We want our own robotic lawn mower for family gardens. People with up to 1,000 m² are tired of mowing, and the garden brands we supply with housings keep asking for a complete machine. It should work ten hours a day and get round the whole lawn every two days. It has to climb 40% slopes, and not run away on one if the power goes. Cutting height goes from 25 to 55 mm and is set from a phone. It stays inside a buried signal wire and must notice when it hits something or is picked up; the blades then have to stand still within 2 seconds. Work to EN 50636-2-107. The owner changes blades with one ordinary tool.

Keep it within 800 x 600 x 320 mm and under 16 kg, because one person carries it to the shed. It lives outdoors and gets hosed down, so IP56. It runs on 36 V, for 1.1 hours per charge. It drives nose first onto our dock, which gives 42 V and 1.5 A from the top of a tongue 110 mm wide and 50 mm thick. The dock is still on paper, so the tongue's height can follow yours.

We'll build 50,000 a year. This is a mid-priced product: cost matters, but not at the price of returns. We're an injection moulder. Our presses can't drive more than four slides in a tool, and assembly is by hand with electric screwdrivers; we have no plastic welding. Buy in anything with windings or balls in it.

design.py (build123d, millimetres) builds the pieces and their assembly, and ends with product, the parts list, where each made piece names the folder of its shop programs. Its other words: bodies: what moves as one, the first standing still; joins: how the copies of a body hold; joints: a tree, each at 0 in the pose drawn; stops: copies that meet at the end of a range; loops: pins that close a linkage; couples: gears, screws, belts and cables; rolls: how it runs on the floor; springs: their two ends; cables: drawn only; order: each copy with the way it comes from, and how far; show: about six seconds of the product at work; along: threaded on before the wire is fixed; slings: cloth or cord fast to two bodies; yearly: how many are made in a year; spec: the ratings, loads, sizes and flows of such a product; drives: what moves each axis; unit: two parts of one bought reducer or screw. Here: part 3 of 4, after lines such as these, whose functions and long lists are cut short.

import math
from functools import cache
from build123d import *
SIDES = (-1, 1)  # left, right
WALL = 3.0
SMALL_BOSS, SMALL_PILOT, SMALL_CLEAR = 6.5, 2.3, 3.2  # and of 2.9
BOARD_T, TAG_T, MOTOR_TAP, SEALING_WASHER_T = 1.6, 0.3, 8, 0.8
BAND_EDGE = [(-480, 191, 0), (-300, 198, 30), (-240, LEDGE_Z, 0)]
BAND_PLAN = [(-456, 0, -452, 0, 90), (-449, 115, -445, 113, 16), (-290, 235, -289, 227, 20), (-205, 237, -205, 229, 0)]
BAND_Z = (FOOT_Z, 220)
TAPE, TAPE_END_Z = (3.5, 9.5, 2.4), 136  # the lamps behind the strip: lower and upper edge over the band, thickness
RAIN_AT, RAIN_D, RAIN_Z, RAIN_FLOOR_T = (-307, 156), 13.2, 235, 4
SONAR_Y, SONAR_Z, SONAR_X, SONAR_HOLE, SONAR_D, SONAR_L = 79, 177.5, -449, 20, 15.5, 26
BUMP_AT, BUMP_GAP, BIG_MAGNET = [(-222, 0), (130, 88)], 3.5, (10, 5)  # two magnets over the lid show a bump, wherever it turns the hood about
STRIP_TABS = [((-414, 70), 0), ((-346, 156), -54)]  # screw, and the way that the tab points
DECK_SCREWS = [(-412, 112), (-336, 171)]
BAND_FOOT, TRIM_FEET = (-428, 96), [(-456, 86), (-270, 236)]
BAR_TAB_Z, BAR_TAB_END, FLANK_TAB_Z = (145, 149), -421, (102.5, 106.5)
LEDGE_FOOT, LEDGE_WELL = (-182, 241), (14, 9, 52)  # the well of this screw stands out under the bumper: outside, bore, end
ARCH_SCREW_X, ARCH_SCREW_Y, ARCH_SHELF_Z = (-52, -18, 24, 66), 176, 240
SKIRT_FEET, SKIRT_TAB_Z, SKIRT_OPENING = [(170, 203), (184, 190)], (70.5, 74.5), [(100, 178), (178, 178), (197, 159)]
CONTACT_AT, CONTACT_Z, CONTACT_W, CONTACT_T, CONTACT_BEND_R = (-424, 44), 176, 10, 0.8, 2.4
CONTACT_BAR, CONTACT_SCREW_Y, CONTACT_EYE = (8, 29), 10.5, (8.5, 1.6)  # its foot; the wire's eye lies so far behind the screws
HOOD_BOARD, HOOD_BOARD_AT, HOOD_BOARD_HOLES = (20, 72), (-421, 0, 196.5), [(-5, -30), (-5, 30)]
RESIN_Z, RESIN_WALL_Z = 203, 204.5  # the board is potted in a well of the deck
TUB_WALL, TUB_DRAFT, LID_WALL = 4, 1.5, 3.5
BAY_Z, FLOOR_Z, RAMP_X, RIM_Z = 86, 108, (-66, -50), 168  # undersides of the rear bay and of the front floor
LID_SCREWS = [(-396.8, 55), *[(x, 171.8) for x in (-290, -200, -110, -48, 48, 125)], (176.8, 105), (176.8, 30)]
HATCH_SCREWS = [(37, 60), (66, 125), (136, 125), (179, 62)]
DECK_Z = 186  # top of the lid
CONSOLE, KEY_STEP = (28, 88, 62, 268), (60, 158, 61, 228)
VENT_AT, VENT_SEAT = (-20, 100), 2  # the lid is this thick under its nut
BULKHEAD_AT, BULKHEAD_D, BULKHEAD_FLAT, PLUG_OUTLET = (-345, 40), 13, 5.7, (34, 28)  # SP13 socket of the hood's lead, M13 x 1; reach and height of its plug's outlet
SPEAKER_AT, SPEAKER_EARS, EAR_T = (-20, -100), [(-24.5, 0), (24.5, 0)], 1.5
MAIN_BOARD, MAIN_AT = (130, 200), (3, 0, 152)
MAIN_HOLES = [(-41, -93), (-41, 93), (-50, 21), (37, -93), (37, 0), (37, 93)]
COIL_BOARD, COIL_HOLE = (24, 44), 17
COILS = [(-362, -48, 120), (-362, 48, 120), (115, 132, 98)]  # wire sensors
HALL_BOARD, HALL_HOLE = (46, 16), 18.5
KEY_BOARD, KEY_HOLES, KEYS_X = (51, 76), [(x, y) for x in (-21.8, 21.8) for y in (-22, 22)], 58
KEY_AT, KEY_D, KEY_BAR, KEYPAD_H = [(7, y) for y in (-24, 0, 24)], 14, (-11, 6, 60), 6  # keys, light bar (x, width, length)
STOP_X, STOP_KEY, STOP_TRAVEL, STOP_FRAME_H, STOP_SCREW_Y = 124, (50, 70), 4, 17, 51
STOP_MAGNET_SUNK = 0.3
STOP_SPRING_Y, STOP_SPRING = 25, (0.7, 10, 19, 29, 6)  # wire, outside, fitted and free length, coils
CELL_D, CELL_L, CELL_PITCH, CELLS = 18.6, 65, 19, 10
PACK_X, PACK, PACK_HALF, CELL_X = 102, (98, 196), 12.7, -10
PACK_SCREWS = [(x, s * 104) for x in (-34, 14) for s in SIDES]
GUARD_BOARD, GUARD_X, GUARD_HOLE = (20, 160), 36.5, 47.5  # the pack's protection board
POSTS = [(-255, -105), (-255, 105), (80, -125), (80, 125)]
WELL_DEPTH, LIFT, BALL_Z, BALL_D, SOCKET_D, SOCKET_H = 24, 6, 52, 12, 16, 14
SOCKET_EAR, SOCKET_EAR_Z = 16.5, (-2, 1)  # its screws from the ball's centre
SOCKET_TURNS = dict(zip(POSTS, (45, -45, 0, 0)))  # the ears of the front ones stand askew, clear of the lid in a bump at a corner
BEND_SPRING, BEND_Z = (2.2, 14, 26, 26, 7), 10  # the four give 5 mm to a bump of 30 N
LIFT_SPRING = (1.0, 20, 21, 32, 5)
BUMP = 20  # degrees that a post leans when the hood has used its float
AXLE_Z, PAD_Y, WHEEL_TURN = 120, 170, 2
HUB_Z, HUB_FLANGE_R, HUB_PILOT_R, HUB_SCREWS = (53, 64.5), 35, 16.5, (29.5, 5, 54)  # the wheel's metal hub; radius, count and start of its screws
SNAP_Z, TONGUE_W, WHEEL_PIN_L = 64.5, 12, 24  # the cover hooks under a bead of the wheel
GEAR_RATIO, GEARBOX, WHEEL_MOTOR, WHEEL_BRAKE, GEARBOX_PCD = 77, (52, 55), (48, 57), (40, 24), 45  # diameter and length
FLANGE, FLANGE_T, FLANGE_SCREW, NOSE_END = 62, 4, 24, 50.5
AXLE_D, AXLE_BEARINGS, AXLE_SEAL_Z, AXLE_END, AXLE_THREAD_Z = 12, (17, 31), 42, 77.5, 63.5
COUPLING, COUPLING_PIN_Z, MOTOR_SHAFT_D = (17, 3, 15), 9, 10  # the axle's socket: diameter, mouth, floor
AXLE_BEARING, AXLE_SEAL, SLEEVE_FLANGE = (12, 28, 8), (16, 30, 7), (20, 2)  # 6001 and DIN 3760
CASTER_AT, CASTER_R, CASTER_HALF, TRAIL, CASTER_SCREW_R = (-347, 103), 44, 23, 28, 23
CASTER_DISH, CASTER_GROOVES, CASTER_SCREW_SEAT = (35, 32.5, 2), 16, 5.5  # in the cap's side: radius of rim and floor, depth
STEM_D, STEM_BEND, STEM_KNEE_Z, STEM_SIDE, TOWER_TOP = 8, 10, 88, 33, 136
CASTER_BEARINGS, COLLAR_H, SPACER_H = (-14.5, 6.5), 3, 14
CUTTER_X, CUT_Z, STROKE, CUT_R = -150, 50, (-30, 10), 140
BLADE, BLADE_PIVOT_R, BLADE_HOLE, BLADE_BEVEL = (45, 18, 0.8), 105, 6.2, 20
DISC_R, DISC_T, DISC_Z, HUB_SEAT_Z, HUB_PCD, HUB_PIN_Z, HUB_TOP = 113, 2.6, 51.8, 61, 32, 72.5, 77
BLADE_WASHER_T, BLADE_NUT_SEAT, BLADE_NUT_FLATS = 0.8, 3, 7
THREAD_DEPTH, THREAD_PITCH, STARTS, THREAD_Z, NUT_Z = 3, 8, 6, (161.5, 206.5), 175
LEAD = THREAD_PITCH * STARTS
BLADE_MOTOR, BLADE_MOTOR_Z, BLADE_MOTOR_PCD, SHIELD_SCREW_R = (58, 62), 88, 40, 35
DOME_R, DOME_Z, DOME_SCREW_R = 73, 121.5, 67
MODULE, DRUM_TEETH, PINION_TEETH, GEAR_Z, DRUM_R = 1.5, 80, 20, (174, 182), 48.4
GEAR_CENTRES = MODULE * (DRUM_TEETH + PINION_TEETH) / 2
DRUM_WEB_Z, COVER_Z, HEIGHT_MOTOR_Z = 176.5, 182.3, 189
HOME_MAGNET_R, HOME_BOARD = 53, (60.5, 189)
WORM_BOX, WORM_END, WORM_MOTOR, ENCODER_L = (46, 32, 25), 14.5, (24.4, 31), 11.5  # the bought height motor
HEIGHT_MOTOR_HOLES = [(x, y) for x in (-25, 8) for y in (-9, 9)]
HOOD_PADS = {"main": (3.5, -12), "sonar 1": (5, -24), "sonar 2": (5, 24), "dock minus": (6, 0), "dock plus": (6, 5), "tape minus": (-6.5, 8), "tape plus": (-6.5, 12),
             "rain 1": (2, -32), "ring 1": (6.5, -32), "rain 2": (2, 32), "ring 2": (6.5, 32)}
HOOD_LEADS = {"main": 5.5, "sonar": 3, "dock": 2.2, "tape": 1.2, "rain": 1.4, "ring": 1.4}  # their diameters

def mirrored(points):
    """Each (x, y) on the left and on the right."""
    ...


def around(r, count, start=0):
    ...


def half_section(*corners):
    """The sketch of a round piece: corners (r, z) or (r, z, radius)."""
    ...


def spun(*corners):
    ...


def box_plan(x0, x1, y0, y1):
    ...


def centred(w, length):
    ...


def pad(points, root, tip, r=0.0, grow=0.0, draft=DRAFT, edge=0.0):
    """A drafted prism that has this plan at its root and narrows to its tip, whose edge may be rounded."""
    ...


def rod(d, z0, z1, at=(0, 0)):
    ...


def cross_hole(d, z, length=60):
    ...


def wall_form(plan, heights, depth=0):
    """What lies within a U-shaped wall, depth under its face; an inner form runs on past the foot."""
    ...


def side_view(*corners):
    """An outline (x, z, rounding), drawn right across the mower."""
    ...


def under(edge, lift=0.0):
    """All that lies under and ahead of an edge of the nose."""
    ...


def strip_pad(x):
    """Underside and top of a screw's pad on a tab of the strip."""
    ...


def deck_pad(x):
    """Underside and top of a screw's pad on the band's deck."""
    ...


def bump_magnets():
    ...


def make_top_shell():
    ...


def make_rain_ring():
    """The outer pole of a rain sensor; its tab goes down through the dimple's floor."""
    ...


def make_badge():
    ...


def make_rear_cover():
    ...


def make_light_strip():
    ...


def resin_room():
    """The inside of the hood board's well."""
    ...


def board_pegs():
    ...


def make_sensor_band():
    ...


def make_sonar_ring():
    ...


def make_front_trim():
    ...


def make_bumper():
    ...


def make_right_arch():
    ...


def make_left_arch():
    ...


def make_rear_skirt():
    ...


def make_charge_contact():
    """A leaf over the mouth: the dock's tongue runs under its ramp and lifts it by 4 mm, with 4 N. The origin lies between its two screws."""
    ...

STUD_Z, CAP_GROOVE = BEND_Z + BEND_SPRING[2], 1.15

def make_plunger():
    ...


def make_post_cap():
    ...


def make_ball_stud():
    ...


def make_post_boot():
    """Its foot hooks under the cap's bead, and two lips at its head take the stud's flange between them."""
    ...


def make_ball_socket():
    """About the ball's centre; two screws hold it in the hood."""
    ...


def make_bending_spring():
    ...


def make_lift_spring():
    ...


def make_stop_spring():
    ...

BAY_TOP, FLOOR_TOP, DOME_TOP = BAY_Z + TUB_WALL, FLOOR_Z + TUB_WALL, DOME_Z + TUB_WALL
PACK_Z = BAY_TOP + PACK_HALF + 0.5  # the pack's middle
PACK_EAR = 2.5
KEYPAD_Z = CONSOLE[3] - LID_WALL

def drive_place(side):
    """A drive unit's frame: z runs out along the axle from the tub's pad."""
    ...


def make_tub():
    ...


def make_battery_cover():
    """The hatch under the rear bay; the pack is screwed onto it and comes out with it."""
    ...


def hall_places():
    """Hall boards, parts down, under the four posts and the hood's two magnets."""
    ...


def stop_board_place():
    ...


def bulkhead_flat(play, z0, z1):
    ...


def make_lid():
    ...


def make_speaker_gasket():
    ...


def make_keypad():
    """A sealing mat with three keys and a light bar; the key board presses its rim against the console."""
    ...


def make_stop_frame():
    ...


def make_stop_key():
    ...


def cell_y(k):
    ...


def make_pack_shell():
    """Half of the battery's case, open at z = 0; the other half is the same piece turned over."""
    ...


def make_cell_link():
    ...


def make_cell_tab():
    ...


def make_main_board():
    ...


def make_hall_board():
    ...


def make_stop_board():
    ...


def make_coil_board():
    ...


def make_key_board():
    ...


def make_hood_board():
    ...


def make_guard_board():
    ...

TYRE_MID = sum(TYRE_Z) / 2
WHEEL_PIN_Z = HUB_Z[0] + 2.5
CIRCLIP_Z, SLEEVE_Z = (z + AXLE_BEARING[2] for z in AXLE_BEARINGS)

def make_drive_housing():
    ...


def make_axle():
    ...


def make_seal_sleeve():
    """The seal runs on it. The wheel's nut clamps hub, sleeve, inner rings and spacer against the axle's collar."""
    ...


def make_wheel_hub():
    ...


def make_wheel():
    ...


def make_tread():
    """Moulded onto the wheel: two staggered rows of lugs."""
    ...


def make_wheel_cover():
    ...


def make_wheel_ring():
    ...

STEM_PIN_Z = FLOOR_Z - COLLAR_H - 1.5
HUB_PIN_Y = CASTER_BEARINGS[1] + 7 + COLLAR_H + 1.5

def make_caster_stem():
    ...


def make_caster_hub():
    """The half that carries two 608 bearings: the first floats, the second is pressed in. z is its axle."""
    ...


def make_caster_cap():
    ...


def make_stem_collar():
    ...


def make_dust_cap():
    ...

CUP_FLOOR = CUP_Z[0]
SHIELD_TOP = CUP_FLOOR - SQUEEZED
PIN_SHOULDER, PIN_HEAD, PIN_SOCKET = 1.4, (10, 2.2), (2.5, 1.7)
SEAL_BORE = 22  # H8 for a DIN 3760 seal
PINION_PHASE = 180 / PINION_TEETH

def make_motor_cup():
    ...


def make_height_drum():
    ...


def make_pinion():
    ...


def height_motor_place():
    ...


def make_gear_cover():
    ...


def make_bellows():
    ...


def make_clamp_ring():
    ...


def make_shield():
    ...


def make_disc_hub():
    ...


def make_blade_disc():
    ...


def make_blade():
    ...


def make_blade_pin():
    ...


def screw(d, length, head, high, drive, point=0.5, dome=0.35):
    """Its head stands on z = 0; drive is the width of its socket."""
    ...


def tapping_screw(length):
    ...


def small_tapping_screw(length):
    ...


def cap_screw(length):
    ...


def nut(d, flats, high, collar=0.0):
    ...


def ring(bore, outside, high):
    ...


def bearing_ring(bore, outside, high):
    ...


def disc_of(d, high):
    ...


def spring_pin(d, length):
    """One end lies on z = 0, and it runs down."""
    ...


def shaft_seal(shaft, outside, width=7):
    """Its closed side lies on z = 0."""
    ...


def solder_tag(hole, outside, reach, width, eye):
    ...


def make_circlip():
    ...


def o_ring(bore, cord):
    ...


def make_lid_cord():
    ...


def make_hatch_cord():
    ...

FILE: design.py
def make_bulkhead_socket():
    """Fitted from inside, with its lead on it; z = 0 is the top of the lid."""
    r, flange = BULKHEAD_D / 2, -LID_WALL
    with BuildPart() as socket:
        revolve(half_section((0, flange - 9), (5.5, flange - 9), (5.5, flange - 3), (9.75, flange - 3), (9.75, flange), (r, flange), (r, 10.5), (r - 0.5, 11), (4.5, 11), (4.5, 3), (0, 3)), Axis.Z)
        add(bulkhead_flat(0, flange + CAP_GROOVE, 11), mode=Mode.SUBTRACT)
    return socket.part


def make_bulkhead_plug():
    r, (reach, high) = BULKHEAD_D / 2, PLUG_OUTLET
    with BuildPart() as plug:
        revolve(half_section((0, 3.5), (4.4, 3.5), (4.4, 11), (r, 11), (r, 5), (9.4, 5), (9.4, 16), (8.2, 17), (8.2, high + 8.2, 5), (0, high + 8.2)), Axis.Z)
        with Locations(Location((0, 0, high), (0, 90, 0))):
            add(spun((0, 0), (6.5, 0), (6.5, 18), (7.5, 18), (7.5, reach - 4), (5, reach), (0, reach)))
    return plug.part


def make_lamp_tape():
    low, high, t = TAPE
    with BuildPart() as tape:
        add(wall_form(BAND_PLAN, BAND_Z, WALL) & under(BAND_EDGE, high))
        add([wall_form(BAND_PLAN, (BAND_Z[0], BAND_Z[1] + 1), WALL + t), under(BAND_EDGE, low), side_view((-480, 90, 0), (-190, 90, 0), (-190, TAPE_END_Z, 0), (-480, TAPE_END_Z, 0))], mode=Mode.SUBTRACT)
    return tape.part


def make_potting():
    """The resin round the hood board, its parts and the ends of its leads."""
    x, _, z = HOOD_BOARD_AT
    with BuildPart() as resin:
        add(resin_room() & Pos(x, 0) * rod(100, 190, RESIN_Z))
        add(board_pegs(), mode=Mode.SUBTRACT)
        with Locations(HOOD_BOARD_AT):
            add([pad(centred(*HOOD_BOARD), 0, BOARD_T, 2, draft=0), pad(box_plan(-8, -1.5, -24, 4), 0, BOARD_T + 1.6, draft=0)], mode=Mode.SUBTRACT)
            add([rod(HOOD_LEADS[name.split()[0]], 0, RESIN_Z - z, at) for name, at in HOOD_PADS.items()], mode=Mode.SUBTRACT)
    return resin.part


def make_vent():
    with BuildPart() as vent:
        revolve(half_section((3, -8), (6, -8), (6, 0), (7.5, 0), (7.5, 7, 1.5), (0, 7), (0, 4), (3, 4)), Axis.Z)
        add(nut(6, 17, 3))
    return vent.part


def make_cell():
    r = CELL_D / 2
    with BuildPart() as cell:
        revolve(half_section((0, 0), (r - 0.4, 0), (r, 0.5), (r, CELL_L - 1.7), (r - 0.4, CELL_L - 1.2), (3.3, CELL_L - 1.2), (3.3, CELL_L), (0, CELL_L)), Axis.Z)
    return cell.part


def make_speaker():
    with BuildPart() as speaker:
        revolve(half_section((0, -5.5), (8.5, -5.5), (8.5, -3.5), (20, -3.5), (20, 0), (17.4, 0), (17.4, -0.5), (14, -0.5), (6, -2.2), (0, -0.8)), Axis.Z)
        with Locations((12.5, 0, -3.8)):
            Box(7, 6.5, 0.6)  # solder pads
        with BuildSketch():
            SlotCenterPoint((0, 0), SPEAKER_EARS[1], 8)
            Circle(19, mode=Mode.SUBTRACT)
            with Locations(*SPEAKER_EARS):
                Circle(SMALL_CLEAR / 2, mode=Mode.SUBTRACT)
        extrude(amount=-EAR_T)
    return speaker.part


def make_sonar():
    with BuildPart() as sonar:
        revolve(half_section((0, 0), (SONAR_D / 2, 0, 0.5), (SONAR_D / 2, -6.4), (SONAR_D / 2 + 1.5, -6.4), (SONAR_D / 2 + 1.5, -SONAR_L), (0, -SONAR_L)), Axis.Z)
    return sonar.part


def make_wheel_gearbox():
    d, length = GEARBOX
    with BuildPart() as box:
        revolve(half_section((5.05, 2), (14, 2), (14, 0), (d / 2, 0), (d / 2, -length), (3.1, -length), (3.1, 6 - length), (20, 6 - length), (20, -12), (5.05, -12)), Axis.Z)
        add([rod(4, -MOTOR_TAP, 0, at) for at in around(GEARBOX_PCD / 2, 4, 45)], mode=Mode.SUBTRACT)
    return box.part


def make_wheel_output():
    """The gearbox's last planet carrier, with its cross-drilled shaft."""
    r, end = MOTOR_SHAFT_D / 2, COUPLING[2] - 0.5
    with BuildPart() as output:
        revolve(half_section((0, -20), (19, -20), (19, -12.1), (r, -12.1), (r, end - 0.5), (r - 0.5, end), (0, end)), Axis.Z)
        add(cross_hole(4, COUPLING_PIN_Z), mode=Mode.SUBTRACT)
    return output.part


def make_wheel_stator():
    (d, length), front = WHEEL_MOTOR, -GEARBOX[1]
    back = front - length
    with BuildPart() as stator:
        revolve(half_section((3.05, front), (d / 2, front), (d / 2, back, 2), (3.05, back), (3.05, back + 12), (13.4, back + 12), (13.4, front - 7), (3.05, front - 7)), Axis.Z)
    return stator.part


def make_wheel_rotor():
    front, back = -GEARBOX[1], -GEARBOX[1] - WHEEL_MOTOR[1]
    end = back - WHEEL_BRAKE[1] + 3.5  # its shaft runs on into the brake
    with BuildPart() as rotor:
        revolve(half_section((0, -20.5), (3, -20.5), (3, front - 7.1), (13, front - 7.1), (13, back + 12.1), (3, back + 12.1), (3, end), (0, end)), Axis.Z)
    return rotor.part


def make_wheel_brake():
    """Its springs close it on the motor's shaft whenever its coil has no current."""
    (d, length), face = WHEEL_BRAKE, -GEARBOX[1] - WHEEL_MOTOR[1]
    end = face - length
    with BuildPart() as brake:
        revolve(half_section((3.05, face), (d / 2, face), (d / 2, end, 2), (0, end), (0, end + 3), (3.05, end + 3)), Axis.Z)
    return brake.part


def make_blade_stator():
    (d, length), face = BLADE_MOTOR, BLADE_MOTOR_Z
    top = face + length
    with BuildPart() as stator:
        revolve(half_section((4.05, face - 2), (10.95, face - 2), (10.95, face), (d / 2, face), (d / 2, top, 2), (0, top), (0, top - 3), (4.05, top - 3), (4.05, top - 12), (16.4, top - 12), (16.4, face + 10), (4.05, face + 10)), Axis.Z)
        add([rod(4, face, face + MOTOR_TAP, at) for at in around(BLADE_MOTOR_PCD / 2, 4)], mode=Mode.SUBTRACT)
    return stator.part


def make_blade_rotor():
    face, top, end = BLADE_MOTOR_Z, BLADE_MOTOR_Z + BLADE_MOTOR[1], HUB_SEAT_Z - 1
    with BuildPart() as rotor:
        revolve(half_section((0, end), (3.5, end), (3.99, end + 0.5), (3.99, face + 10.1), (16, face + 10.1), (16, top - 12.1), (3.99, top - 12.1), (3.99, top - 3.5), (0, top - 3.5)), Axis.Z)
        add(cross_hole(3, HUB_PIN_Z), mode=Mode.SUBTRACT)
    return rotor.part


def make_height_gearbox():
    (length, width, high), end = WORM_BOX, WORM_END
    with BuildPart() as box:
        add([pad(box_plan(end - length, end, -width / 2, width / 2), 0, -high, 3, draft=0), rod(10, 0, 0.8)])
        add([rod(6.1, -high, 1), *[rod(3, -5, 0, at) for at in HEIGHT_MOTOR_HOLES]], mode=Mode.SUBTRACT)
    return box.part


def make_height_motor():
    d, length = WORM_MOTOR
    with BuildPart() as motor:
        with Locations(Location((WORM_END - WORM_BOX[0], 0, -WORM_BOX[2] / 2), (0, -90, 0))):
            add(spun((0, 0), (d / 2, 0), (d / 2, length, 0.5), (0, length)))
    return motor.part


def make_height_encoder():
    d, length = WORM_MOTOR
    with BuildPart() as encoder:
        with Locations(Location((WORM_END - WORM_BOX[0] - length, 0, -WORM_BOX[2] / 2), (0, -90, 0))):
            add(spun((0, 0), (d / 2, 0), (d / 2, ENCODER_L, 1.5), (0, ENCODER_L)))
    return encoder.part


def make_height_shaft():
    with BuildPart() as shaft:
        add(rod(6, -WORM_BOX[2], 14))
        chamfer(shaft.edges().filter_by(GeomType.CIRCLE), 0.4)
        add(pad(box_plan(2.5, 4, -3, 3), 3, 14, draft=0), mode=Mode.SUBTRACT)
    return shaft.part


# ================================================================ places
def down(points, z):
    """Places that face up, as for screws driven downward."""
    return [Pos(x, y, z) for x, y in points]


def up(points, z):
    return [Location((x, y, z), (180, 0, 0)) for x, y in points]


def within(frames, places):
    return [frame * place for frame in frames for place in places]


def on_axis(*heights):
    return [Pos(0, 0, z) for z in heights]


def crosswise(length, z):
    """The place of a pin that lies across an axis at this height."""
    return [Location((length / 2, 0, z), (0, 90, 0))]


ORIGIN, FLIP = [(0, 0)], Rot(180, 0, 0)
DRIVES = [drive_place(s) for s in SIDES]
WHEELS = [drive_place(s) * Rot(0, 0, -s * WHEEL_TURN) for s in SIDES]
CUTTER = Pos(CUTTER_X, 0)
HEIGHT_MOTOR = CUTTER * height_motor_place()
BLADE_PINS = [CUTTER * Rot(0, 0, 120 * k) * Pos(BLADE_PIVOT_R, 0, DISC_Z - BLADE_WASHER_T) for k in range(3)]
TOWERS = down(mirrored([CASTER_AT]), 0)
CASTERS = [tower * Location((TRAIL, 0, CASTER_R), (-90, 0, 180)) for tower in TOWERS]
WELLS = down(POSTS, DECK_Z)
BALLS = [Location((*at, DECK_Z + BALL_Z), turn) for at, turn in SOCKET_TURNS.items()]
BATTERY, STOP = Pos(PACK_X, 0, PACK_Z), Pos(STOP_X, 0, KEY_STEP[3])
HALLS = hall_places() + [CUTTER * Location((HOME_BOARD[0], 0, HOME_BOARD[1]), (0, 0, -90))]
KEYS = Pos(KEYS_X, 0, KEYPAD_Z - KEYPAD_H - BOARD_T)
HOOD_PCB, BULKHEAD = Pos(HOOD_BOARD_AT), Pos(*BULKHEAD_AT, DECK_Z)
CONTACTS, DIMPLES = down(mirrored([CONTACT_AT]), CONTACT_Z), down(mirrored([RAIN_AT]), RAIN_Z)
RAIN_TAGS = [dimple * Location((0, 0, -RAIN_FLOOR_T - TAG_T), (0, 0, -90 * s)) for dimple, s in zip(DIMPLES, SIDES)]
SONARS = [Location((SONAR_X, s * SONAR_Y, SONAR_Z), (0, -90, 0)) for s in SIDES]
FLANGE_HOLES = centred(2 * FLANGE_SCREW, 2 * FLANGE_SCREW)


def on_cells(end, y):
    """The place of a strip on the front (-1) or rear (1) ends of the cells."""
    return BATTERY * Plane((CELL_X + end * CELL_L / 2, y, 0), x_dir=(0, 1, 0), z_dir=(end, 0, 0)).location


LINKS = [on_cells((-1, 1)[k % 2], cell_y(k + 0.5)) for k in range(CELLS - 1)]
TABS = [on_cells(1, s * (cell_y(CELLS - 1) + 3.5)) for s in SIDES]

if __name__ == "__main__":
    screw_39x13, screw_29x95, screw_29x8, sealing_washer = tapping_screw(13), small_tapping_screw(9.5), small_tapping_screw(8), ring(4.3, 9, SEALING_WASHER_T)
    screw_m4x10, screw_m4x12, screw_m4x16 = cap_screw(10), cap_screw(12), cap_screw(16)
    pan_m4x10, pan_m3x6, button_m3x8 = screw(4, 10, 8, 3.1, 3, dome=0.5), screw(3, 6, 5.6, 2.4, 2.2, dome=0.5), screw(3, 8, 5.7, 1.65, 2, dome=0.85)
    inner_608, outer_608, inner_6001, outer_6001 = bearing_ring(8, 12.5, 7), bearing_ring(12.6, 22, 7), bearing_ring(12, 17.1, 8), bearing_ring(17.2, 28, 8)

    def copies(piece, places):
        return [place * piece for place in places]

    assembly = Compound(children=[
        # Chassis
        Pos() * make_tub(),  # Tub-1
        Pos() * make_lid_cord(),  # Lid cord-1
        Pos() * make_lid(),  # Lid-1
        *copies(screw_39x13, down(mirrored(LID_SCREWS), RIM_Z + LID_WALL)),  # Lid screw
        BULKHEAD * make_bulkhead_socket(),  # Hood socket-1
        BULKHEAD * Pos(0, 0, CAP_GROOVE / 2 - LID_WALL) * o_ring(13, 1.5),  # Hood socket seal-1
        BULKHEAD * nut(BULKHEAD_D, 17, 3),  # Hood socket nut-1
        BULKHEAD * make_bulkhead_plug(),  # Hood plug-1
        Pos(*VENT_AT, DECK_Z) * make_vent(),  # Vent-1
        Pos(*VENT_AT, DECK_Z - 0.375) * o_ring(12, 1),  # Vent seal-1
        Pos(*VENT_AT, DECK_Z - VENT_SEAT) * FLIP * nut(12, 18, 6),  # Vent nut-1
        Pos(*SPEAKER_AT, DECK_Z - LID_WALL) * make_speaker_gasket(),  # Speaker gasket-1
        Pos(*SPEAKER_AT, DECK_Z - LID_WALL) * make_speaker(),  # Speaker-1
        *copies(screw_29x8, within([Pos(SPEAKER_AT)], up(SPEAKER_EARS, DECK_Z - LID_WALL - EAR_T))),  # Speaker screw
        Pos(KEYS_X, 0, KEYPAD_Z) * make_keypad(),  # Keypad-1
        KEYS * make_key_board(),  # Key board-1
        *copies(screw_29x8, within([KEYS], up(KEY_HOLES, 0))),  # Key board screw
        STOP * make_stop_frame(),  # Stop frame-1
        *copies(screw_29x95, within([STOP], down(mirrored([(0, STOP_SCREW_Y)]), 3))),  # Stop frame screw
        STOP * make_stop_key(),  # Stop key-1
        STOP * Pos(0, 0, STOP_TRAVEL + STOP_MAGNET_SUNK) * disc_of(*BIG_MAGNET),  # Stop magnet-1
        *copies(make_stop_spring(), within([STOP], down(mirrored([(0, STOP_SPRING_Y)]), 0))),  # Stop spring
        # Boards and battery
        Pos(MAIN_AT) * make_main_board(),  # Main board-1
        *copies(screw_29x95, within([Pos(MAIN_AT)], down(MAIN_HOLES, BOARD_T))),  # Main board screw
        *copies(make_coil_board(), [Pos(at) for at in COILS]),  # Coil board
        *copies(screw_29x95, within([Pos(at) for at in COILS], down(mirrored([(0, COIL_HOLE)]), BOARD_T))),  # Coil board screw
        *copies(make_hall_board(), HALLS),  # Hall board
        *copies(screw_29x8, within(HALLS, down([(s * HALL_HOLE, 0) for s in SIDES], BOARD_T))),  # Hall board screw
        stop_board_place() * make_stop_board(),  # Stop board-1
        *copies(screw_29x8, within([stop_board_place()], down([(s * HALL_HOLE, 0) for s in SIDES], BOARD_T))),  # Stop board screw
        *copies(make_pack_shell(), [BATTERY, BATTERY * FLIP]),  # Pack shell
        *copies(make_cell(), [BATTERY * Location((CELL_X, cell_y(k), 0), (0, (-90, 90)[k % 2], 0)) * Pos(0, 0, -CELL_L / 2) for k in range(CELLS)]),  # Cell
        *copies(make_cell_link(), LINKS),  # Cell link
        *copies(make_cell_tab(), TABS),  # Cell tab
        BATTERY * Pos(GUARD_X, 0, -BOARD_T / 2) * make_guard_board(),  # Guard board-1
        *copies(screw_39x13, within([BATTERY], down(PACK_SCREWS, PACK_EAR))),  # Pack screw
        Pos() * make_battery_cover(),  # Battery cover-1
        Pos() * make_hatch_cord(),  # Hatch cord-1
        *copies(screw_39x13, up(mirrored(HATCH_SCREWS), BAY_Z - 4)),  # Hatch screw
        # Drive units and wheels
        *copies(make_drive_housing(), DRIVES),  # Drive housing
        *copies(o_ring(54, 2), within(DRIVES, on_axis(0.75))),  # Housing seal
        *copies(screw_39x13, within(DRIVES, down(FLANGE_HOLES, FLANGE_T))),  # Housing screw
        *copies(make_wheel_gearbox(), DRIVES),  # Wheel gearbox
        *copies(make_wheel_stator(), DRIVES),  # Wheel stator
        *copies(make_wheel_rotor(), DRIVES),  # Wheel rotor
        *copies(make_wheel_brake(), DRIVES),  # Wheel brake
        *copies(make_wheel_output(), WHEELS),  # Gearbox output
        *copies(sealing_washer, within(DRIVES, down(around(GEARBOX_PCD / 2, 4, 45), FLANGE_T))),  # Gearbox washer
        *copies(screw_m4x12, within(DRIVES, down(around(GEARBOX_PCD / 2, 4, 45), FLANGE_T + SEALING_WASHER_T))),  # Gearbox screw
        *copies(make_axle(), WHEELS),  # Axle
        *copies(spring_pin(4, 16), within(WHEELS, crosswise(16, COUPLING_PIN_Z))),  # Coupling pin
        *copies(inner_6001, within(DRIVES, on_axis(*AXLE_BEARINGS))),  # Axle bearing inner
        *copies(outer_6001, within(DRIVES, on_axis(*AXLE_BEARINGS))),  # Axle bearing outer
        *copies(make_circlip(), within(DRIVES, on_axis(CIRCLIP_Z))),  # Circlip
        *copies(ring(12.1, 16, AXLE_BEARINGS[1] - CIRCLIP_Z), within(WHEELS, on_axis(CIRCLIP_Z))),  # Axle spacer
        *copies(make_seal_sleeve(), WHEELS),  # Seal sleeve
        *copies(shaft_seal(*AXLE_SEAL), within(DRIVES, up(ORIGIN, AXLE_SEAL_Z + AXLE_SEAL[2]))),  # Axle seal
        *copies(spring_pin(4, WHEEL_PIN_L), within(WHEELS, crosswise(WHEEL_PIN_L, WHEEL_PIN_Z))),  # Wheel pin
        *copies(make_wheel(), WHEELS),  # Wheel
        *copies(make_tread(), WHEELS),  # Tread
        *copies(make_wheel_hub(), WHEELS),  # Wheel hub
        *copies(screw_39x13, within(WHEELS, up(around(*HUB_SCREWS), HUB_Z[0]))),  # Hub screw
        *copies(ring(8.4, 16, 1.6), within(WHEELS, on_axis(HUB_Z[1]))),  # Wheel washer
        *copies(nut(8, 13, 6.8, 2.4), within(WHEELS, on_axis(HUB_Z[1] + 1.6))),  # Wheel nut
        *copies(make_wheel_ring(), WHEELS),  # Wheel ring
        *copies(make_wheel_cover(), WHEELS),  # Wheel cover
        # Casters
        *copies(make_caster_stem(), TOWERS),  # Caster stem
        *copies(inner_608, within(TOWERS, on_axis(FLOOR_Z, TOWER_TOP - 7))),  # Swivel bearing inner
        *copies(outer_608, within(TOWERS, on_axis(FLOOR_Z, TOWER_TOP - 7))),  # Swivel bearing outer
        *copies(inner_608, within(CASTERS, on_axis(*CASTER_BEARINGS))),  # Caster bearing inner
        *copies(outer_608, within(CASTERS, on_axis(*CASTER_BEARINGS))),  # Caster bearing outer
        *copies(make_stem_collar(), within(TOWERS, on_axis(FLOOR_Z - COLLAR_H)) + within(CASTERS, on_axis(CASTER_BEARINGS[1] + 7))),  # Stem collar
        *copies(spring_pin(3, 12), within(TOWERS, within([Rot(0, 0, 90)], crosswise(12, STEM_PIN_Z))) + within(CASTERS, crosswise(12, HUB_PIN_Y))),  # Stem pin
        *copies(ring(4.3, 12, 1), within(TOWERS, on_axis(TOWER_TOP)) + within(CASTERS, up(ORIGIN, CASTER_BEARINGS[0]))),  # Stem washer

        *copies(ring(8.1, 11, SPACER_H), within(TOWERS, on_axis(FLOOR_Z + 7)) + within(CASTERS, on_axis(CASTER_BEARINGS[0] + 7))),  # Bearing spacer
        *copies(pan_m4x10, within(TOWERS, on_axis(TOWER_TOP + 1)) + within(CASTERS, up(ORIGIN, CASTER_BEARINGS[0] - 1))),  # Stem screw
        *copies(make_dust_cap(), within(TOWERS, on_axis(TOWER_TOP))),  # Dust cap
        *copies(make_caster_hub(), CASTERS),  # Caster hub
        *copies(make_caster_cap(), CASTERS),  # Caster cap
        *copies(screw_39x13, within(CASTERS, up(around(CASTER_SCREW_R, 3, 90), CASTER_SCREW_SEAT - CASTER_HALF))),  # Caster screw
        # Cutting unit
        CUTTER * make_motor_cup(),  # Motor cup-1
        CUTTER * make_blade_stator(),  # Blade stator-1
        CUTTER * make_blade_rotor(),  # Blade rotor-1
        *copies(sealing_washer, within([CUTTER], up(around(BLADE_MOTOR_PCD / 2, 4), CUP_FLOOR))),  # Blade motor washer
        *copies(screw_m4x16, within([CUTTER], up(around(BLADE_MOTOR_PCD / 2, 4), CUP_FLOOR - SEALING_WASHER_T))),  # Blade motor screw
        CUTTER * Pos(0, 0, CUP_FLOOR) * shaft_seal(8, SEAL_BORE),  # Blade seal-1
        CUTTER * make_height_drum(),  # Height drum-1
        CUTTER * Pos(HOME_MAGNET_R, 0, GEAR_Z[1] - 3) * disc_of(5, 3),  # Home magnet-1
        CUTTER * make_gear_cover(),  # Gear cover-1
        *copies(screw_39x13, within([CUTTER], down(around(DOME_SCREW_R, 4, 45), COVER_Z + WALL))),  # Gear cover screw
        HEIGHT_MOTOR * make_height_gearbox(),  # Height gearbox-1
        HEIGHT_MOTOR * make_height_motor(),  # Height motor-1
        HEIGHT_MOTOR * make_height_encoder(),  # Height encoder-1
        HEIGHT_MOTOR * Rot(0, 0, -PINION_PHASE) * make_height_shaft(),  # Height shaft-1
        *copies(pan_m3x6, within([HEIGHT_MOTOR], down(HEIGHT_MOTOR_HOLES, WALL))),  # Height motor screw
        CUTTER * Location((-GEAR_CENTRES, 0, 0), (0, 0, PINION_PHASE - 90)) * make_pinion(),  # Pinion-1
        CUTTER * make_bellows(),  # Bellows-1
        CUTTER * make_clamp_ring(),  # Clamp ring-1
        *copies(screw_39x13, within([CUTTER], up(around(DOME_SCREW_R, 8), DOME_Z - 4))),  # Clamp ring screw
        CUTTER * make_shield(),  # Shield-1
        *copies(screw_39x13, within([CUTTER], up(around(SHIELD_SCREW_R, 4, 45), SHIELD_TOP - 2.6))),  # Shield screw
        CUTTER * make_disc_hub(),  # Disc hub-1
        *copies(spring_pin(3, 16), within([CUTTER], crosswise(16, HUB_PIN_Z))),  # Hub pin
        CUTTER * make_blade_disc(),  # Blade disc-1
        *copies(screw_m4x10, within([CUTTER], up(around(HUB_PCD / 2, 3, 90), HUB_SEAT_Z - 3.5))),  # Disc screw
        *copies(make_blade(), within(BLADE_PINS, on_axis(-PIN_SHOULDER))),  # Blade
        *copies(make_blade_pin(), BLADE_PINS),  # Blade pin
        *copies(ring(4.3, 9, BLADE_WASHER_T), BLADE_PINS),  # Blade washer
        *copies(nut(4, BLADE_NUT_FLATS, 3.2, 1.8), within(BLADE_PINS, on_axis(BLADE_WASHER_T + BLADE_NUT_SEAT))),  # Blade nut
        # Hood posts
        *copies(make_plunger(), WELLS),  # Plunger
        *copies(disc_of(8, 3), within(WELLS, on_axis(-WELL_DEPTH))),  # Post magnet
        *copies(make_lift_spring(), within(WELLS, on_axis(-LIFT_SPRING[2]))),  # Lift spring
        *copies(make_post_cap(), WELLS),  # Post cap
        *copies(o_ring(26, 1.5), within(WELLS, on_axis(CAP_GROOVE / 2))),  # Post seal
        *copies(screw_29x95, within(WELLS, down([(s * HALL_HOLE, 0) for s in SIDES], 3))),  # Post cap screw
        *copies(make_bending_spring(), within(WELLS, on_axis(BEND_Z))),  # Bending spring
        *copies(make_ball_stud(), WELLS),  # Ball stud
        *copies(make_post_boot(), WELLS),  # Post boot
        *copies(make_ball_socket(), BALLS),  # Ball socket
        *copies(screw_39x13, within(BALLS, up(mirrored([(0, SOCKET_EAR)]), SOCKET_EAR_Z[0]))),  # Socket screw
        # Hood
        Pos() * make_top_shell(),  # Top shell-1
        Pos() * make_badge(),  # Badge-1
        *copies(disc_of(*BIG_MAGNET), [Pos(at) for at in bump_magnets()]),  # Bump magnet
        Pos() * make_rear_cover(),  # Rear cover-1
        Pos() * make_light_strip(),  # Light strip-1
        Pos() * make_lamp_tape(),  # Lamp tape-1
        Pos() * make_sensor_band(),  # Sensor band-1
        Pos() * make_front_trim(),  # Front trim-1
        Pos() * make_bumper(),  # Bumper-1
        Pos() * make_left_arch(),  # Left arch-1
        Pos() * make_right_arch(),  # Right arch-1
        Pos() * make_rear_skirt(),  # Rear skirt-1
        *copies(screw_29x95, [place for at, _ in STRIP_TABS for place in up(mirrored([at]), strip_pad(at[0])[0])]),  # Strip screw
        *copies(screw_39x13, [place for at in DECK_SCREWS for place in up(mirrored([at]), deck_pad(at[0])[0])]),  # Band screw
        *copies(screw_39x13, up(mirrored([(x, ARCH_SCREW_Y) for x in ARCH_SCREW_X]), ARCH_SHELF_Z)),  # Arch screw
        *copies(screw_39x13, up(mirrored([TRIM_FEET[0]]), BAR_TAB_Z[0]) + up(mirrored([TRIM_FEET[1]]), FLANK_TAB_Z[0])),  # Trim screw
        *copies(screw_39x13, up(mirrored([BAND_FOOT]), BAR_TAB_Z[0]) + up(mirrored([LEDGE_FOOT]), FLANK_TAB_Z[0])),  # Bumper screw
        *copies(screw_39x13, up(mirrored(SKIRT_FEET), SKIRT_TAB_Z[0])),  # Skirt screw
        *copies(make_sonar_ring(), SONARS),  # Sonar ring
        *copies(make_sonar(), SONARS),  # Sonar
        HOOD_PCB * make_hood_board(),  # Hood board-1
        Pos() * make_potting(),  # Potting-1
        *copies(make_charge_contact(), CONTACTS),  # Charge contact
        *copies(screw_29x95, within(CONTACTS, up(mirrored([(0, CONTACT_SCREW_Y)]), -CONTACT_T))),  # Contact screw
        *copies(button_m3x8, DIMPLES),  # Rain electrode
        *copies(make_rain_ring(), DIMPLES),  # Rain ring
        *copies(solder_tag(3.2, 5.5, 10.5, 3, 1.4), RAIN_TAGS),  # Rain tag
        *copies(nut(3, 5.5, 2.4), within(RAIN_TAGS, [FLIP])),  # Rain nut
    ])


# ================================================================ product
def some(name, *numbers):
    return [f"{name}-{n}" for n in numbers]


def every(name, count):
    return some(name, *range(1, count + 1))


def nth(name, k, each=1):
    """The copies that belong to the k-th of several like units."""
    return some(name, *range((k - 1) * each + 1, k * each + 1))


def unit_of(k, *names):
    return [f"{name}-{k}" for name in names]


def point(place, *at):
    return [round(v, 2) for v in (place * Pos(*at)).position]


def made(name, material, finish, **more):
    return {name: {"folder": name.lower().replace(" ", "_"), "material": material, "finish": finish, **more}}


def bought(name, what, material, finish, grams, **more):
    return {name: {"bought": what, "material": material, "finish": finish, "grams": grams, **more}}


def standard(what, *names, finish="zinc steel"):
    return {name: {"bought": what, "finish": finish} for name in names}


def tapped(d, pitch, points, z0, z1):
    return [{"male": False, "d": d, "pitch": pitch, "from": [x, y, z0], "to": [x, y, z1]} for x, y in points]


WHITE, ORANGE, BLACK, GREY, NATURAL = "#f2f2f2 plastic", "#f37a1f plastic", "#262626 plastic", "#4a4c4e plastic", "#e6e2d6 plastic"
GEAR_MOTOR = "brushless planetary gear motor 52 mm, 36 V 25 W, gearbox 77:1, 40 rpm, 4.5 N m, Hall sensors, with spring-applied brake 0.1 N m, 36 V 4 W, on the motor's shaft"
CUTTER_MOTOR = "brushless motor 58 mm, 36 V 50 W, 2400 rpm, 0.2 N m, ball bearings, Hall sensors"
WORM_GEAR_MOTOR = "worm gear motor 24 V, 10 rpm free and 8 rpm at 1 N m, 46 x 32, shaft 6 mm, with two-channel Hall encoder"
BULKHEAD_SOCKET = "sealed circular socket SP13, 9 pins, 125 V 3 A, IP68, for mounting from the rear, with its nut"

PIECES = {
    **made("Top shell", "ASA", WHITE), **made("Badge", "ASA", ORANGE), **made("Rear cover", "ASA", ORANGE), **made("Light strip", "PC", "opal white plastic"),
    **made("Sensor band", "ASA", BLACK), **made("Front trim", "ASA", ORANGE), **made("Bumper", "ASA", BLACK), **made("Left arch", "ASA", BLACK), **made("Right arch", "ASA", BLACK),
    **made("Rear skirt", "ASA", BLACK), **made("Sonar ring", "rubber EPDM", "black rubber"), **made("Charge contact", "phosphor bronze", "nickel", flexible=True), **made("Rain ring", "stainless steel 304", "stainless steel"),
    **made("Plunger", "PA6", NATURAL), **made("Post cap", "acetal (POM)", BLACK), **made("Ball stud", "PA6-GF30", BLACK), **made("Post boot", "rubber EPDM", "black rubber"),
    **made("Ball socket", "TPU", BLACK), **made("Bending spring", "spring steel", "zinc steel", flexible=True), **made("Lift spring", "stainless steel 304", "stainless steel"),
    **made("Tub", "PP-GF30", BLACK), **made("Lid", "PP-GF30", BLACK), **made("Keypad", "silicone", "#8a8d90 rubber"), **made("Stop frame", "ASA", BLACK), **made("Stop key", "ASA", "#d22618 plastic"),
    **made("Battery cover", "PP-GF30", BLACK), **made("Speaker gasket", "foam", "black rubber"),
    **made("Stop spring", "stainless steel 304", "stainless steel"), **made("Pack shell", "PC-ABS V0", GREY), **made("Cell link", "steel DC01", "steel", flexible=True), **made("Cell tab", "steel DC01", "steel", flexible=True),
    **{name: entry for kind in ("Main", "Hall", "Stop", "Coil", "Key", "Hood", "Guard") for name, entry in made(f"{kind} board", "FR4", "green").items()},
    **made("Drive housing", "PA6-GF30", BLACK), **made("Axle", "stainless steel 303", "stainless steel"), **made("Wheel", "PP", "#2e2e2e plastic"), **made("Tread", "TPE", "#222222 rubber"),
    **made("Wheel cover", "ASA", GREY), **made("Wheel ring", "ASA", ORANGE), **made("Caster stem", "structural steel S355", "zinc steel"), **made("Caster hub", "PP-GF30", BLACK), **made("Caster cap", "PP-GF30", BLACK),
    **made("Wheel hub", "aluminium A380", "aluminium"), **made("Seal sleeve", "stainless steel 303", "stainless steel"),
    **made("Stem collar", "cold-heading steel C10C", "zinc steel"), **made("Dust cap", "TPE", "black rubber"), **made("Motor cup", "PBT-GF30", BLACK), **made("Height drum", "acetal (POM)", NATURAL), **made("Pinion", "alloy steel 42CrMo4", "steel"),
    **made("Gear cover", "PBT-GF30", GREY), **made("Bellows", "rubber EPDM", "black rubber"), **made("Clamp ring", "PP-GF30", BLACK), **made("Shield", "PP-GF30", BLACK),
    **made("Disc hub", "aluminium 6061-T6", "aluminium"), **made("Blade disc", "PA6-GF30", GREY), **made("Blade", "stainless steel 420", "stainless steel"), **made("Blade pin", "bolt steel 23MnB4", "zinc steel"),
    **standard("TAPPING 3.9x13", "Lid screw", "Pack screw", "Hatch screw", "Housing screw", "Hub screw", "Caster screw", "Gear cover screw", "Clamp ring screw", "Shield screw", "Socket screw", "Band screw", "Arch screw", "Trim screw", "Bumper screw", "Skirt screw"),
    **standard("TAPPING 2.9x9.5", "Stop frame screw", "Main board screw", "Coil board screw", "Post cap screw", "Strip screw", "Contact screw"),
    **standard("TAPPING 2.9x8", "Key board screw", "Hall board screw", "Stop board screw", "Speaker screw"), **standard("NYLON M4", "Gearbox washer", "Blade motor washer", finish=NATURAL),
    # The machine screws of these two lines come with a locking patch on their thread
    **standard("ISO4762 M4x10", "Disc screw"), **standard("ISO4762 M4x12", "Gearbox screw"), **standard("ISO4762 M4x16", "Blade motor screw"),
    **standard("ISO7045 M4x10", "Stem screw"), **standard("ISO7045 M3x6", "Height motor screw"),
    **standard("ISO7380 M3x8", "Rain electrode", finish="stainless steel"), **standard("ISO4032 M3", "Rain nut", finish="stainless steel"),
    **standard("ISO10511 M4", "Blade nut"), **standard("ISO7040 M8", "Wheel nut"), **standard("ISO7089 M4", "Blade washer"), **standard("ISO7089 M8", "Wheel washer"), **standard("ISO4035 M12x1.5", "Vent nut"),
    **{name: entry for place, size, grams in (("Axle", 6001, (7, 15)), ("Swivel", 608, (4, 8)), ("Caster", 608, (4, 8))) for part, g in zip(("inner", "outer"), grams)
       for name, entry in bought(f"{place} bearing {part}", f"sealed ball bearing {size}-2RS", "bearing steel 100Cr6", "steel", g).items()},
    **standard("ORING 54x2", "Housing seal", finish="black rubber"), **standard("ORING 26x1.5", "Post seal", finish="black rubber"), **standard("ORING 12x1", "Vent seal", finish="black rubber"),
    **standard("ORING 13x1.5", "Hood socket seal", finish="black rubber"),
    **bought("Cell", "lithium-ion cell 18650, 3.6 V 2.5 Ah, steel can", "steel DC01", "#3d8f5a plastic", 45),
    **standard("MAGNET 8x3", "Post magnet", finish="nickel"), **standard("MAGNET 10x5", "Stop magnet", "Bump magnet", finish="nickel"), **standard("MAGNET 5x3", "Home magnet", finish="nickel"),
    **bought("Wheel gearbox", GEAR_MOTOR, "steel", "blackened steel", 640, threads=tapped(4, 0.7, around(GEARBOX_PCD / 2, 4, 45), 0, -MOTOR_TAP)), **bought("Gearbox output", GEAR_MOTOR, "steel", "steel", 110),
    **bought("Wheel stator", GEAR_MOTOR, "steel", "aluminium", 310), **bought("Wheel rotor", GEAR_MOTOR, "steel", "steel", 110), **bought("Wheel brake", GEAR_MOTOR, "steel", "blackened steel", 150),
    **bought("Blade stator", CUTTER_MOTOR, "steel", "aluminium", 480, threads=tapped(4, 0.7, around(BLADE_MOTOR_PCD / 2, 4), BLADE_MOTOR_Z, BLADE_MOTOR_Z + MOTOR_TAP)), **bought("Blade rotor", CUTTER_MOTOR, "steel", "steel", 200),
    **bought("Height gearbox", WORM_GEAR_MOTOR, "zinc alloy", "zinc alloy", 95, threads=tapped(3, 0.5, HEIGHT_MOTOR_HOLES, 0, -5)), **bought("Height motor", WORM_GEAR_MOTOR, "nickel steel", "nickel", 52),
    **bought("Height encoder", WORM_GEAR_MOTOR, "PA6", BLACK, 7), **bought("Height shaft", WORM_GEAR_MOTOR, "steel", "steel", 8.6),
    # Spring pins come 0.3 to 0.6 over size and close up in their holes; they are drawn as fitted
    **bought("Stem pin", "slotted spring pin ISO 8752 3 x 12, heavy duty, 6.32 kN", "spring steel", "oiled spring steel", 0.4, flexible=True),
    **bought("Hub pin", "slotted spring pin ISO 8752 3 x 16, heavy duty, 6.32 kN", "spring steel", "oiled spring steel", 0.5, flexible=True),
    **bought("Coupling pin", "slotted spring pin ISO 8752 4 x 16, heavy duty, 11.24 kN", "spring steel", "oiled spring steel", 0.9),
    **bought("Wheel pin", "slotted spring pin ISO 8752 4 x 24, heavy duty, 11.24 kN", "spring steel", "oiled spring steel", 1.4),
    **bought("Circlip", "bore circlip DIN 472 28 x 1.2, groove 29.4 x 1.3", "spring steel", "blackened spring steel", 1.8), **bought("Axle spacer", "bearing spacer 12.1 x 16 x 6, steel", "mild steel", "zinc steel", 4),
    **bought("Bearing spacer", "bearing spacer 8.1 x 11 x 14, steel", "mild steel", "zinc steel", 4.8), **bought("Stem washer", "large or penny washer ISO7093 M4, 12 x 1, zinc steel", "mild steel", "zinc steel", 0.8),
    **bought("Axle seal", "rotary shaft seal 16 x 30 x 7, type A, nbr", "rubber", "black rubber", 7.8), **bought("Blade seal", "rotary shaft seal 8 x 22 x 7, type A, nbr", "rubber", "black rubber", 5.1),
    **bought("Lid cord", "sealing cord 5 mm, EPDM foam", "foam", "black rubber", 15), **bought("Hatch cord", "sealing cord 5 mm, EPDM foam", "foam", "black rubber", 6),
    **bought("Vent", "screw-in pressure vent M12 x 1.5 with PTFE membrane", "PA6", BLACK, 3, threads=[{"male": True, "d": 12, "pitch": 1.5, "from": [0, 0, 0], "to": [0, 0, -8]}]),
    **bought("Speaker", "waterproof mylar speaker 40 mm in a plastic frame with two ears, 8 ohm 1 W", "ABS", BLACK, 11),
    **bought("Sonar", "sealed ultrasonic parking sensor 15.5 mm, 48 kHz, IP67, with its own step-up driver and echo amplifier, 5 V, trigger in and echo out, 0.2 to 2.5 m", "PBT-GF30", "#262626 paint", 11),
    **bought("Lamp tape", "sealed side-bending LED tape 6 mm, white, 5 V 1.5 W, IP67", "soft PVC", "opal white plastic", 14),
    **bought("Potting", "two-part polyurethane potting resin", "polyurethane rubber", "black rubber", 16),
    **bought("Hood socket", BULKHEAD_SOCKET, "PA6", BLACK, 5, threads=[{"male": True, "d": BULKHEAD_D, "pitch": 1, "from": [0, 0, 11], "to": [0, 0, -2]}]),
    **bought("Hood socket nut", BULKHEAD_SOCKET, "PA6", BLACK, 0.5, threads=tapped(BULKHEAD_D, 1, ORIGIN, 0, 3)),
    **bought("Hood plug", "sealed circular plug SP13, right-angled, 9 pins, 125 V 3 A, IP68", "PA6", BLACK, 13, threads=tapped(BULKHEAD_D, 1, ORIGIN, 5, 11)),
    **bought("Rain tag", "solder tag M3, straight", "brass, tinned", "tinned", 0.1),
}
PIECES["Axle"]["threads"] = [{"male": True, "d": 8, "pitch": 1.25, "from": [0, 0, AXLE_END], "to": [0, 0, HUB_Z[1] + 1]}]
PIECES["Blade pin"]["threads"] = [{"male": True, "d": 4, "pitch": 0.7, "from": [0, 0, 11], "to": [0, 0, 1]}]

HANDS = {1: "left", 2: "right"}
X, Y, Z, AHEAD, BELOW = [1, 0, 0], [0, 1, 0], [0, 0, 1], [-1, 0, 0], [0, 0, -1]
BODIES, JOINTS, JOINS = {"chassis": ["Tub-1"]}, [], []


def joint(name, kind, on, moves, at, axis, **more):
    JOINTS.append({"name": name, "type": kind, "on": on, "moves": moves, "at": at, "axis": axis, **more})


def join(how, *pairs):
    JOINS.extend([a, b, how] for names, b in pairs for a in names)


for k, hand in HANDS.items():
    axle, tower, caster = point(DRIVES[k - 1], 0, 0, TYRE_MID), point(TOWERS[k - 1], 0, 0, FLOOR_Z), point(CASTERS[k - 1], 0, 0, 0)
    BODIES[f"{hand} wheel"] = unit_of(k, "Axle", "Gearbox output", "Coupling pin", "Axle spacer", "Seal sleeve", "Wheel pin", "Wheel hub", "Wheel", "Tread", "Wheel washer", "Wheel nut", "Wheel ring", "Wheel cover")
    BODIES[f"{hand} wheel"] += nth("Axle bearing inner", k, 2) + nth("Hub screw", k, HUB_SCREWS[1])
    BODIES[f"{hand} rotor"] = [f"Wheel rotor-{k}"]
    BODIES[f"{hand} stem"] = [f"Caster stem-{k}", *nth("Swivel bearing inner", k, 2), *nth("Caster bearing inner", k, 2), *[c for n in (k, k + 2) for c in unit_of(n, "Stem collar", "Stem pin", "Bearing spacer", "Stem washer", "Stem screw")]]
    BODIES[f"{hand} caster"] = unit_of(k, "Caster hub", "Caster cap") + nth("Caster bearing outer", k, 2) + nth("Caster screw", k, 3)
    joint(f"{hand} wheel", "hinge", "chassis", f"{hand} wheel", axle, Y)
    joint(f"{hand} rotor", "hinge", "chassis", f"{hand} rotor", point(DRIVES[k - 1], 0, 0, -GEARBOX[1]), Y)
    joint(f"{hand} swivel", "hinge", "chassis", f"{hand} stem", tower, Z)
    joint(f"{hand} caster", "hinge", f"{hand} stem", f"{hand} caster", caster, Y)
    # One outer ring of each pair is pressed in, and the other floats. The axle's inner rings are a light push fit on a seat drawn at its nominal size
    join("press", ([f"Axle bearing outer-{2 * k - 1}", f"Axle seal-{k}"], f"Drive housing-{k}"), (nth("Axle bearing inner", k, 2) + unit_of(k, "Coupling pin", "Wheel pin"), f"Axle-{k}"),
         ([f"Swivel bearing outer-{2 * k - 1}", f"Dust cap-{k}"], "Tub-1"), ([f"Caster bearing outer-{2 * k}"], f"Caster hub-{k}"), (some("Stem pin", k, k + 2), f"Caster stem-{k}"))
    join("glue", (["Sensor band-1", f"Sonar-{k}"], f"Sonar ring-{k}"), ([f"Seal sleeve-{k}"], f"Axle-{k}"), ([f"Rain ring-{k}"], "Top shell-1"))
    join("overmould", ([f"Tread-{k}"], f"Wheel-{k}"))
    join("snap", ([f"Wheel cover-{k}"], f"Wheel-{k}"), ([f"Circlip-{k}"], f"Drive housing-{k}"))

BODIES["cutter"] = ["Motor cup-1", "Blade stator-1", "Blade seal-1", "Shield-1", *every("Blade motor washer", 4), *every("Blade motor screw", 4), *every("Shield screw", 4)]
BODIES["drum"], BODIES["pinion"] = ["Height drum-1", "Home magnet-1"], ["Pinion-1", "Height shaft-1"]
BODIES["disc"] = ["Disc hub-1", "Blade rotor-1", "Hub pin-1", "Blade disc-1", *every("Disc screw", 3), *every("Blade pin", 3), *every("Blade washer", 3), *every("Blade nut", 3)]
joint("cutting height", "slide", "chassis", "cutter", [CUTTER_X, 0, DOME_TOP], Z, range=list(STROKE))
joint("drum", "hinge", "chassis", "drum", [CUTTER_X, 0, DRUM_WEB_Z], Z)
joint("pinion", "hinge", "chassis", "pinion", [CUTTER_X - GEAR_CENTRES, 0, GEAR_Z[1]], Z)
joint("disc", "hinge", "cutter", "disc", [CUTTER_X, 0, BLADE_MOTOR_Z], Z)
for k, place in enumerate(BLADE_PINS, 1):
    BODIES[f"blade {k}"] = [f"Blade-{k}"]
    joint(f"blade {k}", "hinge", "disc", f"blade {k}", point(place, 0, 0, -1), Z)
BODIES["stop key"] = ["Stop key-1", "Stop magnet-1"]
joint("stop key", "slide", "chassis", "stop key", point(STOP, 0, 0, STOP_FRAME_H), Z, range=[-STOP_TRAVEL, 0])

# The hood floats: each post lifts against its lower spring and leans on the upper one.
# It leans as far in every direction, and the hood hangs on four balls; the joints give the fore-and-aft lean only
SEATED = {"post 1 lift": 0, "post 3 lift": 0}  # in a bump the hood's weight keeps the plungers down
for k, well in enumerate(WELLS, 1):
    BODIES[f"plunger {k}"], BODIES[f"stud {k}"] = unit_of(k, "Plunger", "Post magnet", "Bending spring"), [f"Ball stud-{k}"]
    joint(f"post {k} lift", "slide", "chassis", f"plunger {k}", point(well, 0, 0, 0), Z, range=[0, LIFT], after={f"post {3 if k < 3 else 1} lift": 0})
    joint(f"post {k} lean", "hinge", f"plunger {k}", f"stud {k}", point(well, 0, (BEND_SPRING[1] - BEND_SPRING[0]) / 2, (BEND_Z + STUD_Z) / 2), Y, range=[-BUMP, BUMP], after=SEATED, flexes=f"Bending spring-{k}")
    join("glue", ([f"Post magnet-{k}"], f"Plunger-{k}"))
    join("press", (unit_of(k, "Plunger", "Ball stud"), f"Bending spring-{k}"), ([f"Post boot-{k}"], f"Post cap-{k}"))
BODIES["hood"] = unit_of(1, "Top shell", "Badge", "Rear cover", "Light strip", "Lamp tape", "Sensor band", "Front trim", "Bumper", "Left arch", "Right arch", "Rear skirt", "Hood board", "Potting") + [
    c for name, count in (("Ball socket", 4), ("Socket screw", 8), ("Strip screw", 4), ("Band screw", 4), ("Arch screw", 8), ("Trim screw", 4), ("Bumper screw", 4), ("Skirt screw", 4), ("Contact screw", 4)) for c in every(name, count)] + [
    c for k in HANDS for c in unit_of(k, "Bump magnet", "Sonar ring", "Sonar", "Charge contact", "Rain electrode", "Rain ring", "Rain tag", "Rain nut")]
joint("hood", "hinge", "stud 1", "hood", point(WELLS[0], 0, 0, BALL_Z), Y, range=[-BUMP, BUMP], after=SEATED)

join("press", (["Blade seal-1"], "Motor cup-1"), (["Hub pin-1"], "Disc hub-1"), (["Home magnet-1"], "Height drum-1"), (every("Blade nut", 3), "Blade disc-1"))
# The stop key's magnet has its south pole down; the stop circuit takes a reversed or missing one for a pressed key
join("glue", (["Pinion-1"], "Height shaft-1"), (["Badge-1", "Bump magnet-1"], "Top shell-1"), (["Bump magnet-2"], "Rear cover-1"), (["Stop magnet-1"], "Stop key-1"),
     (["Lamp tape-1"], "Light strip-1"), (["Hood board-1", "Sensor band-1"], "Potting-1"))
# The strips are spot-welded to the cells; their steel comes nickel-plated from the mill
join("weld", *[(some("Cell", k, k + 1), f"Cell link-{k}") for k in range(1, CELLS)], (["Cell-1"], "Cell tab-1"), ([f"Cell-{CELLS}"], "Cell tab-2"))


def put(names, way=Z, travel=20, **more):
    return {"put": [names] if isinstance(names, str) else names, "from": way, "travel": travel, **more}


def group(name, first, *steps):
    return {"group": name, "steps": [{"put": [first] if isinstance(first, str) else first}, *steps]}


def bearing(name, n):
    return [f"{name} bearing inner-{n}", f"{name} bearing outer-{n}"]


def drive_steps(k):
    out, inward = [0, SIDES[k - 1], 0], [0, -SIDES[k - 1], 0]
    across = point(WHEELS[k - 1], 1, 0, 0)
    across = [across[0], 0, across[2] - AXLE_Z]
    return [
        group(f"gear motor {k}", unit_of(k, "Wheel gearbox", "Wheel stator", "Wheel rotor", "Wheel brake", "Gearbox output"), put(f"Axle-{k}", out), put(f"Coupling pin-{k}", across)),
        group(f"drive {k}", f"Drive housing-{k}", put(bearing("Axle", 2 * k - 1), out, 40), put(f"Circlip-{k}", out, 30), put(f"Housing seal-{k}", inward, 10), put(f"@gear motor {k}", inward, 80),
              put(nth("Gearbox washer", k, 4), out, 50), put(nth("Gearbox screw", k, 4), out, 50), put(f"Axle spacer-{k}", out, 55), put(bearing("Axle", 2 * k), out, 50), put(f"Axle seal-{k}", out, 40),
              put(f"Seal sleeve-{k}", out, 40), put(f"Wheel pin-{k}", across, 35)),
        put(f"@drive {k}", out, 145), put(nth("Housing screw", k, 4), out)]


def caster_steps(k):
    left = [0, -1, 0]
    return [
        put(bearing("Swivel", 2 * k - 1), BELOW), put(f"Bearing spacer-{k}", Z, 25), put(bearing("Swivel", 2 * k), Z),
        group(f"caster hub {k}", f"Caster hub-{k}", put(bearing("Caster", 2 * k - 1), left), put(f"Bearing spacer-{k + 2}", Y, 35), put(bearing("Caster", 2 * k), Y)),
        group(f"caster {k}", f"Caster stem-{k}", put(f"Stem pin-{k}", left, 15), put(f"Stem pin-{k + 2}", X, 15), put(f"Stem collar-{k}", Z, 40), put(f"Stem collar-{k + 2}", left, 35), put(f"@caster hub {k}", left, 45),
              put(f"Stem washer-{k + 2}", left, 10), put(f"Stem screw-{k + 2}", left), put(f"Caster cap-{k}", left, 25), put(nth("Caster screw", k, 3), left)),
        put(f"@caster {k}", BELOW, 40), put(f"Stem washer-{k}"), put(f"Stem screw-{k}"), put(f"Dust cap-{k}")]


def wheel_steps(k):
    out, inward = [0, SIDES[k - 1], 0], [0, -SIDES[k - 1], 0]
    tread = {"put": [f"Tread-{k}"], "in_place": "poured"}  # it is moulded over the wheel
    return [group(f"wheel {k}", f"Wheel-{k}", tread, put(f"Wheel hub-{k}", inward, 40), put(nth("Hub screw", k, HUB_SCREWS[1]), inward, 40)),
            put(f"@wheel {k}", out, 50), *[put(name, out, 25) for name in unit_of(k, "Wheel washer", "Wheel nut", "Wheel ring", "Wheel cover")]]


ORDER = [
    {"put": ["Tub-1"]},
    group("cutter", "Motor cup-1", put(["Blade stator-1", "Blade rotor-1"], Z, 155), put(every("Blade motor washer", 4), BELOW), put(every("Blade motor screw", 4), BELOW), put("Blade seal-1", BELOW, 30), put("Disc hub-1", BELOW), put("Hub pin-1", X, 30)),
    put("@cutter", Z, 130),
    group("drum", "Height drum-1", put("Home magnet-1")), put("@drum", Z, 48, lead=LEAD, at=[CUTTER_X, 0, NUT_Z]),
    group("height drive", "Gear cover-1", put(unit_of(1, "Height gearbox", "Height motor", "Height encoder", "Height shaft")), put(every("Height motor screw", 4), BELOW), put("Pinion-1", BELOW), put("Hall board-7"), put(nth("Hall board screw", 7, 2))),
    put("@height drive", Z, 45), put(every("Gear cover screw", 4)),
    put("Bellows-1", BELOW, 70), put("Clamp ring-1", BELOW, 70), put(every("Clamp ring screw", 8), BELOW), put("Shield-1", BELOW, 30), put(every("Shield screw", 4), BELOW),
    group("disc", "Blade disc-1", put(every("Blade nut", 3))), put("@disc", BELOW), put(every("Disc screw", 3), BELOW),
    *[step for k in (1, 2, 3) for step in (group(f"blade {k}", f"Blade pin-{k}", put(f"Blade-{k}"), put(f"Blade washer-{k}")), put(f"@blade {k}", BELOW))],
    *drive_steps(1), *drive_steps(2), *caster_steps(1), *caster_steps(2),
    group("cells", every("Cell", CELLS), put(some("Cell link", *range(1, CELLS, 2)), AHEAD), put(some("Cell link", *range(2, CELLS, 2)) + every("Cell tab", 2), X)),
    group("battery", "Pack shell-1", put("@cells"), put("Guard board-1"), put("Pack shell-2")),
    group("hatch", "Battery cover-1", put("@battery"), put(every("Pack screw", 4)), put("Hatch cord-1", Z, 40)),
    put(every("Coil board", 3), Z, 80), put(every("Coil board screw", 6)), put("Main board-1"), put(every("Main board screw", 6)), put("Lid cord-1"),
    *[group(f"post {k}", f"Plunger-{k}", put(f"Post magnet-{k}", BELOW), put(f"Lift spring-{k}", Z, 45), put(f"Post seal-{k}", Z, 25), put(f"Post cap-{k}", Z, 40), put(f"Bending spring-{k}"), put(f"Ball stud-{k}"), put(f"Post boot-{k}", Z, 60)) for k in range(1, 5)],
    group("stop key", "Stop key-1", put("Stop magnet-1", BELOW)),
    group("lid", "Lid-1", *[put(f"@post {k}", Z, 30) for k in range(1, 5)], put(every("Post cap screw", 8)), put(every("Hall board", 6), BELOW, 90), put(every("Hall board screw", 12), BELOW),
          put("Stop board-1", BELOW, 90), put(every("Stop board screw", 2), BELOW),
          put("Keypad-1", BELOW, 110), put("Key board-1", BELOW, 100), put(every("Key board screw", 4), BELOW), put("Speaker gasket-1", BELOW), put("Speaker-1", BELOW), put(every("Speaker screw", 2), BELOW),
          put("Vent seal-1"), put("Vent-1"), put("Vent nut-1", BELOW), put("Hood socket seal-1", BELOW), put("Hood socket-1", BELOW, 30), put("Hood socket nut-1"),
          put(every("Stop spring", 2)), put("@stop key"), put("Stop frame-1", Z, 45), put(every("Stop frame screw", 2))),
    put("@lid", Z, 80), put(every("Lid screw", 2 * len(LID_SCREWS))), put("@hatch", BELOW, 45), put(every("Hatch screw", 2 * len(HATCH_SCREWS)), BELOW), *wheel_steps(1), *wheel_steps(2),
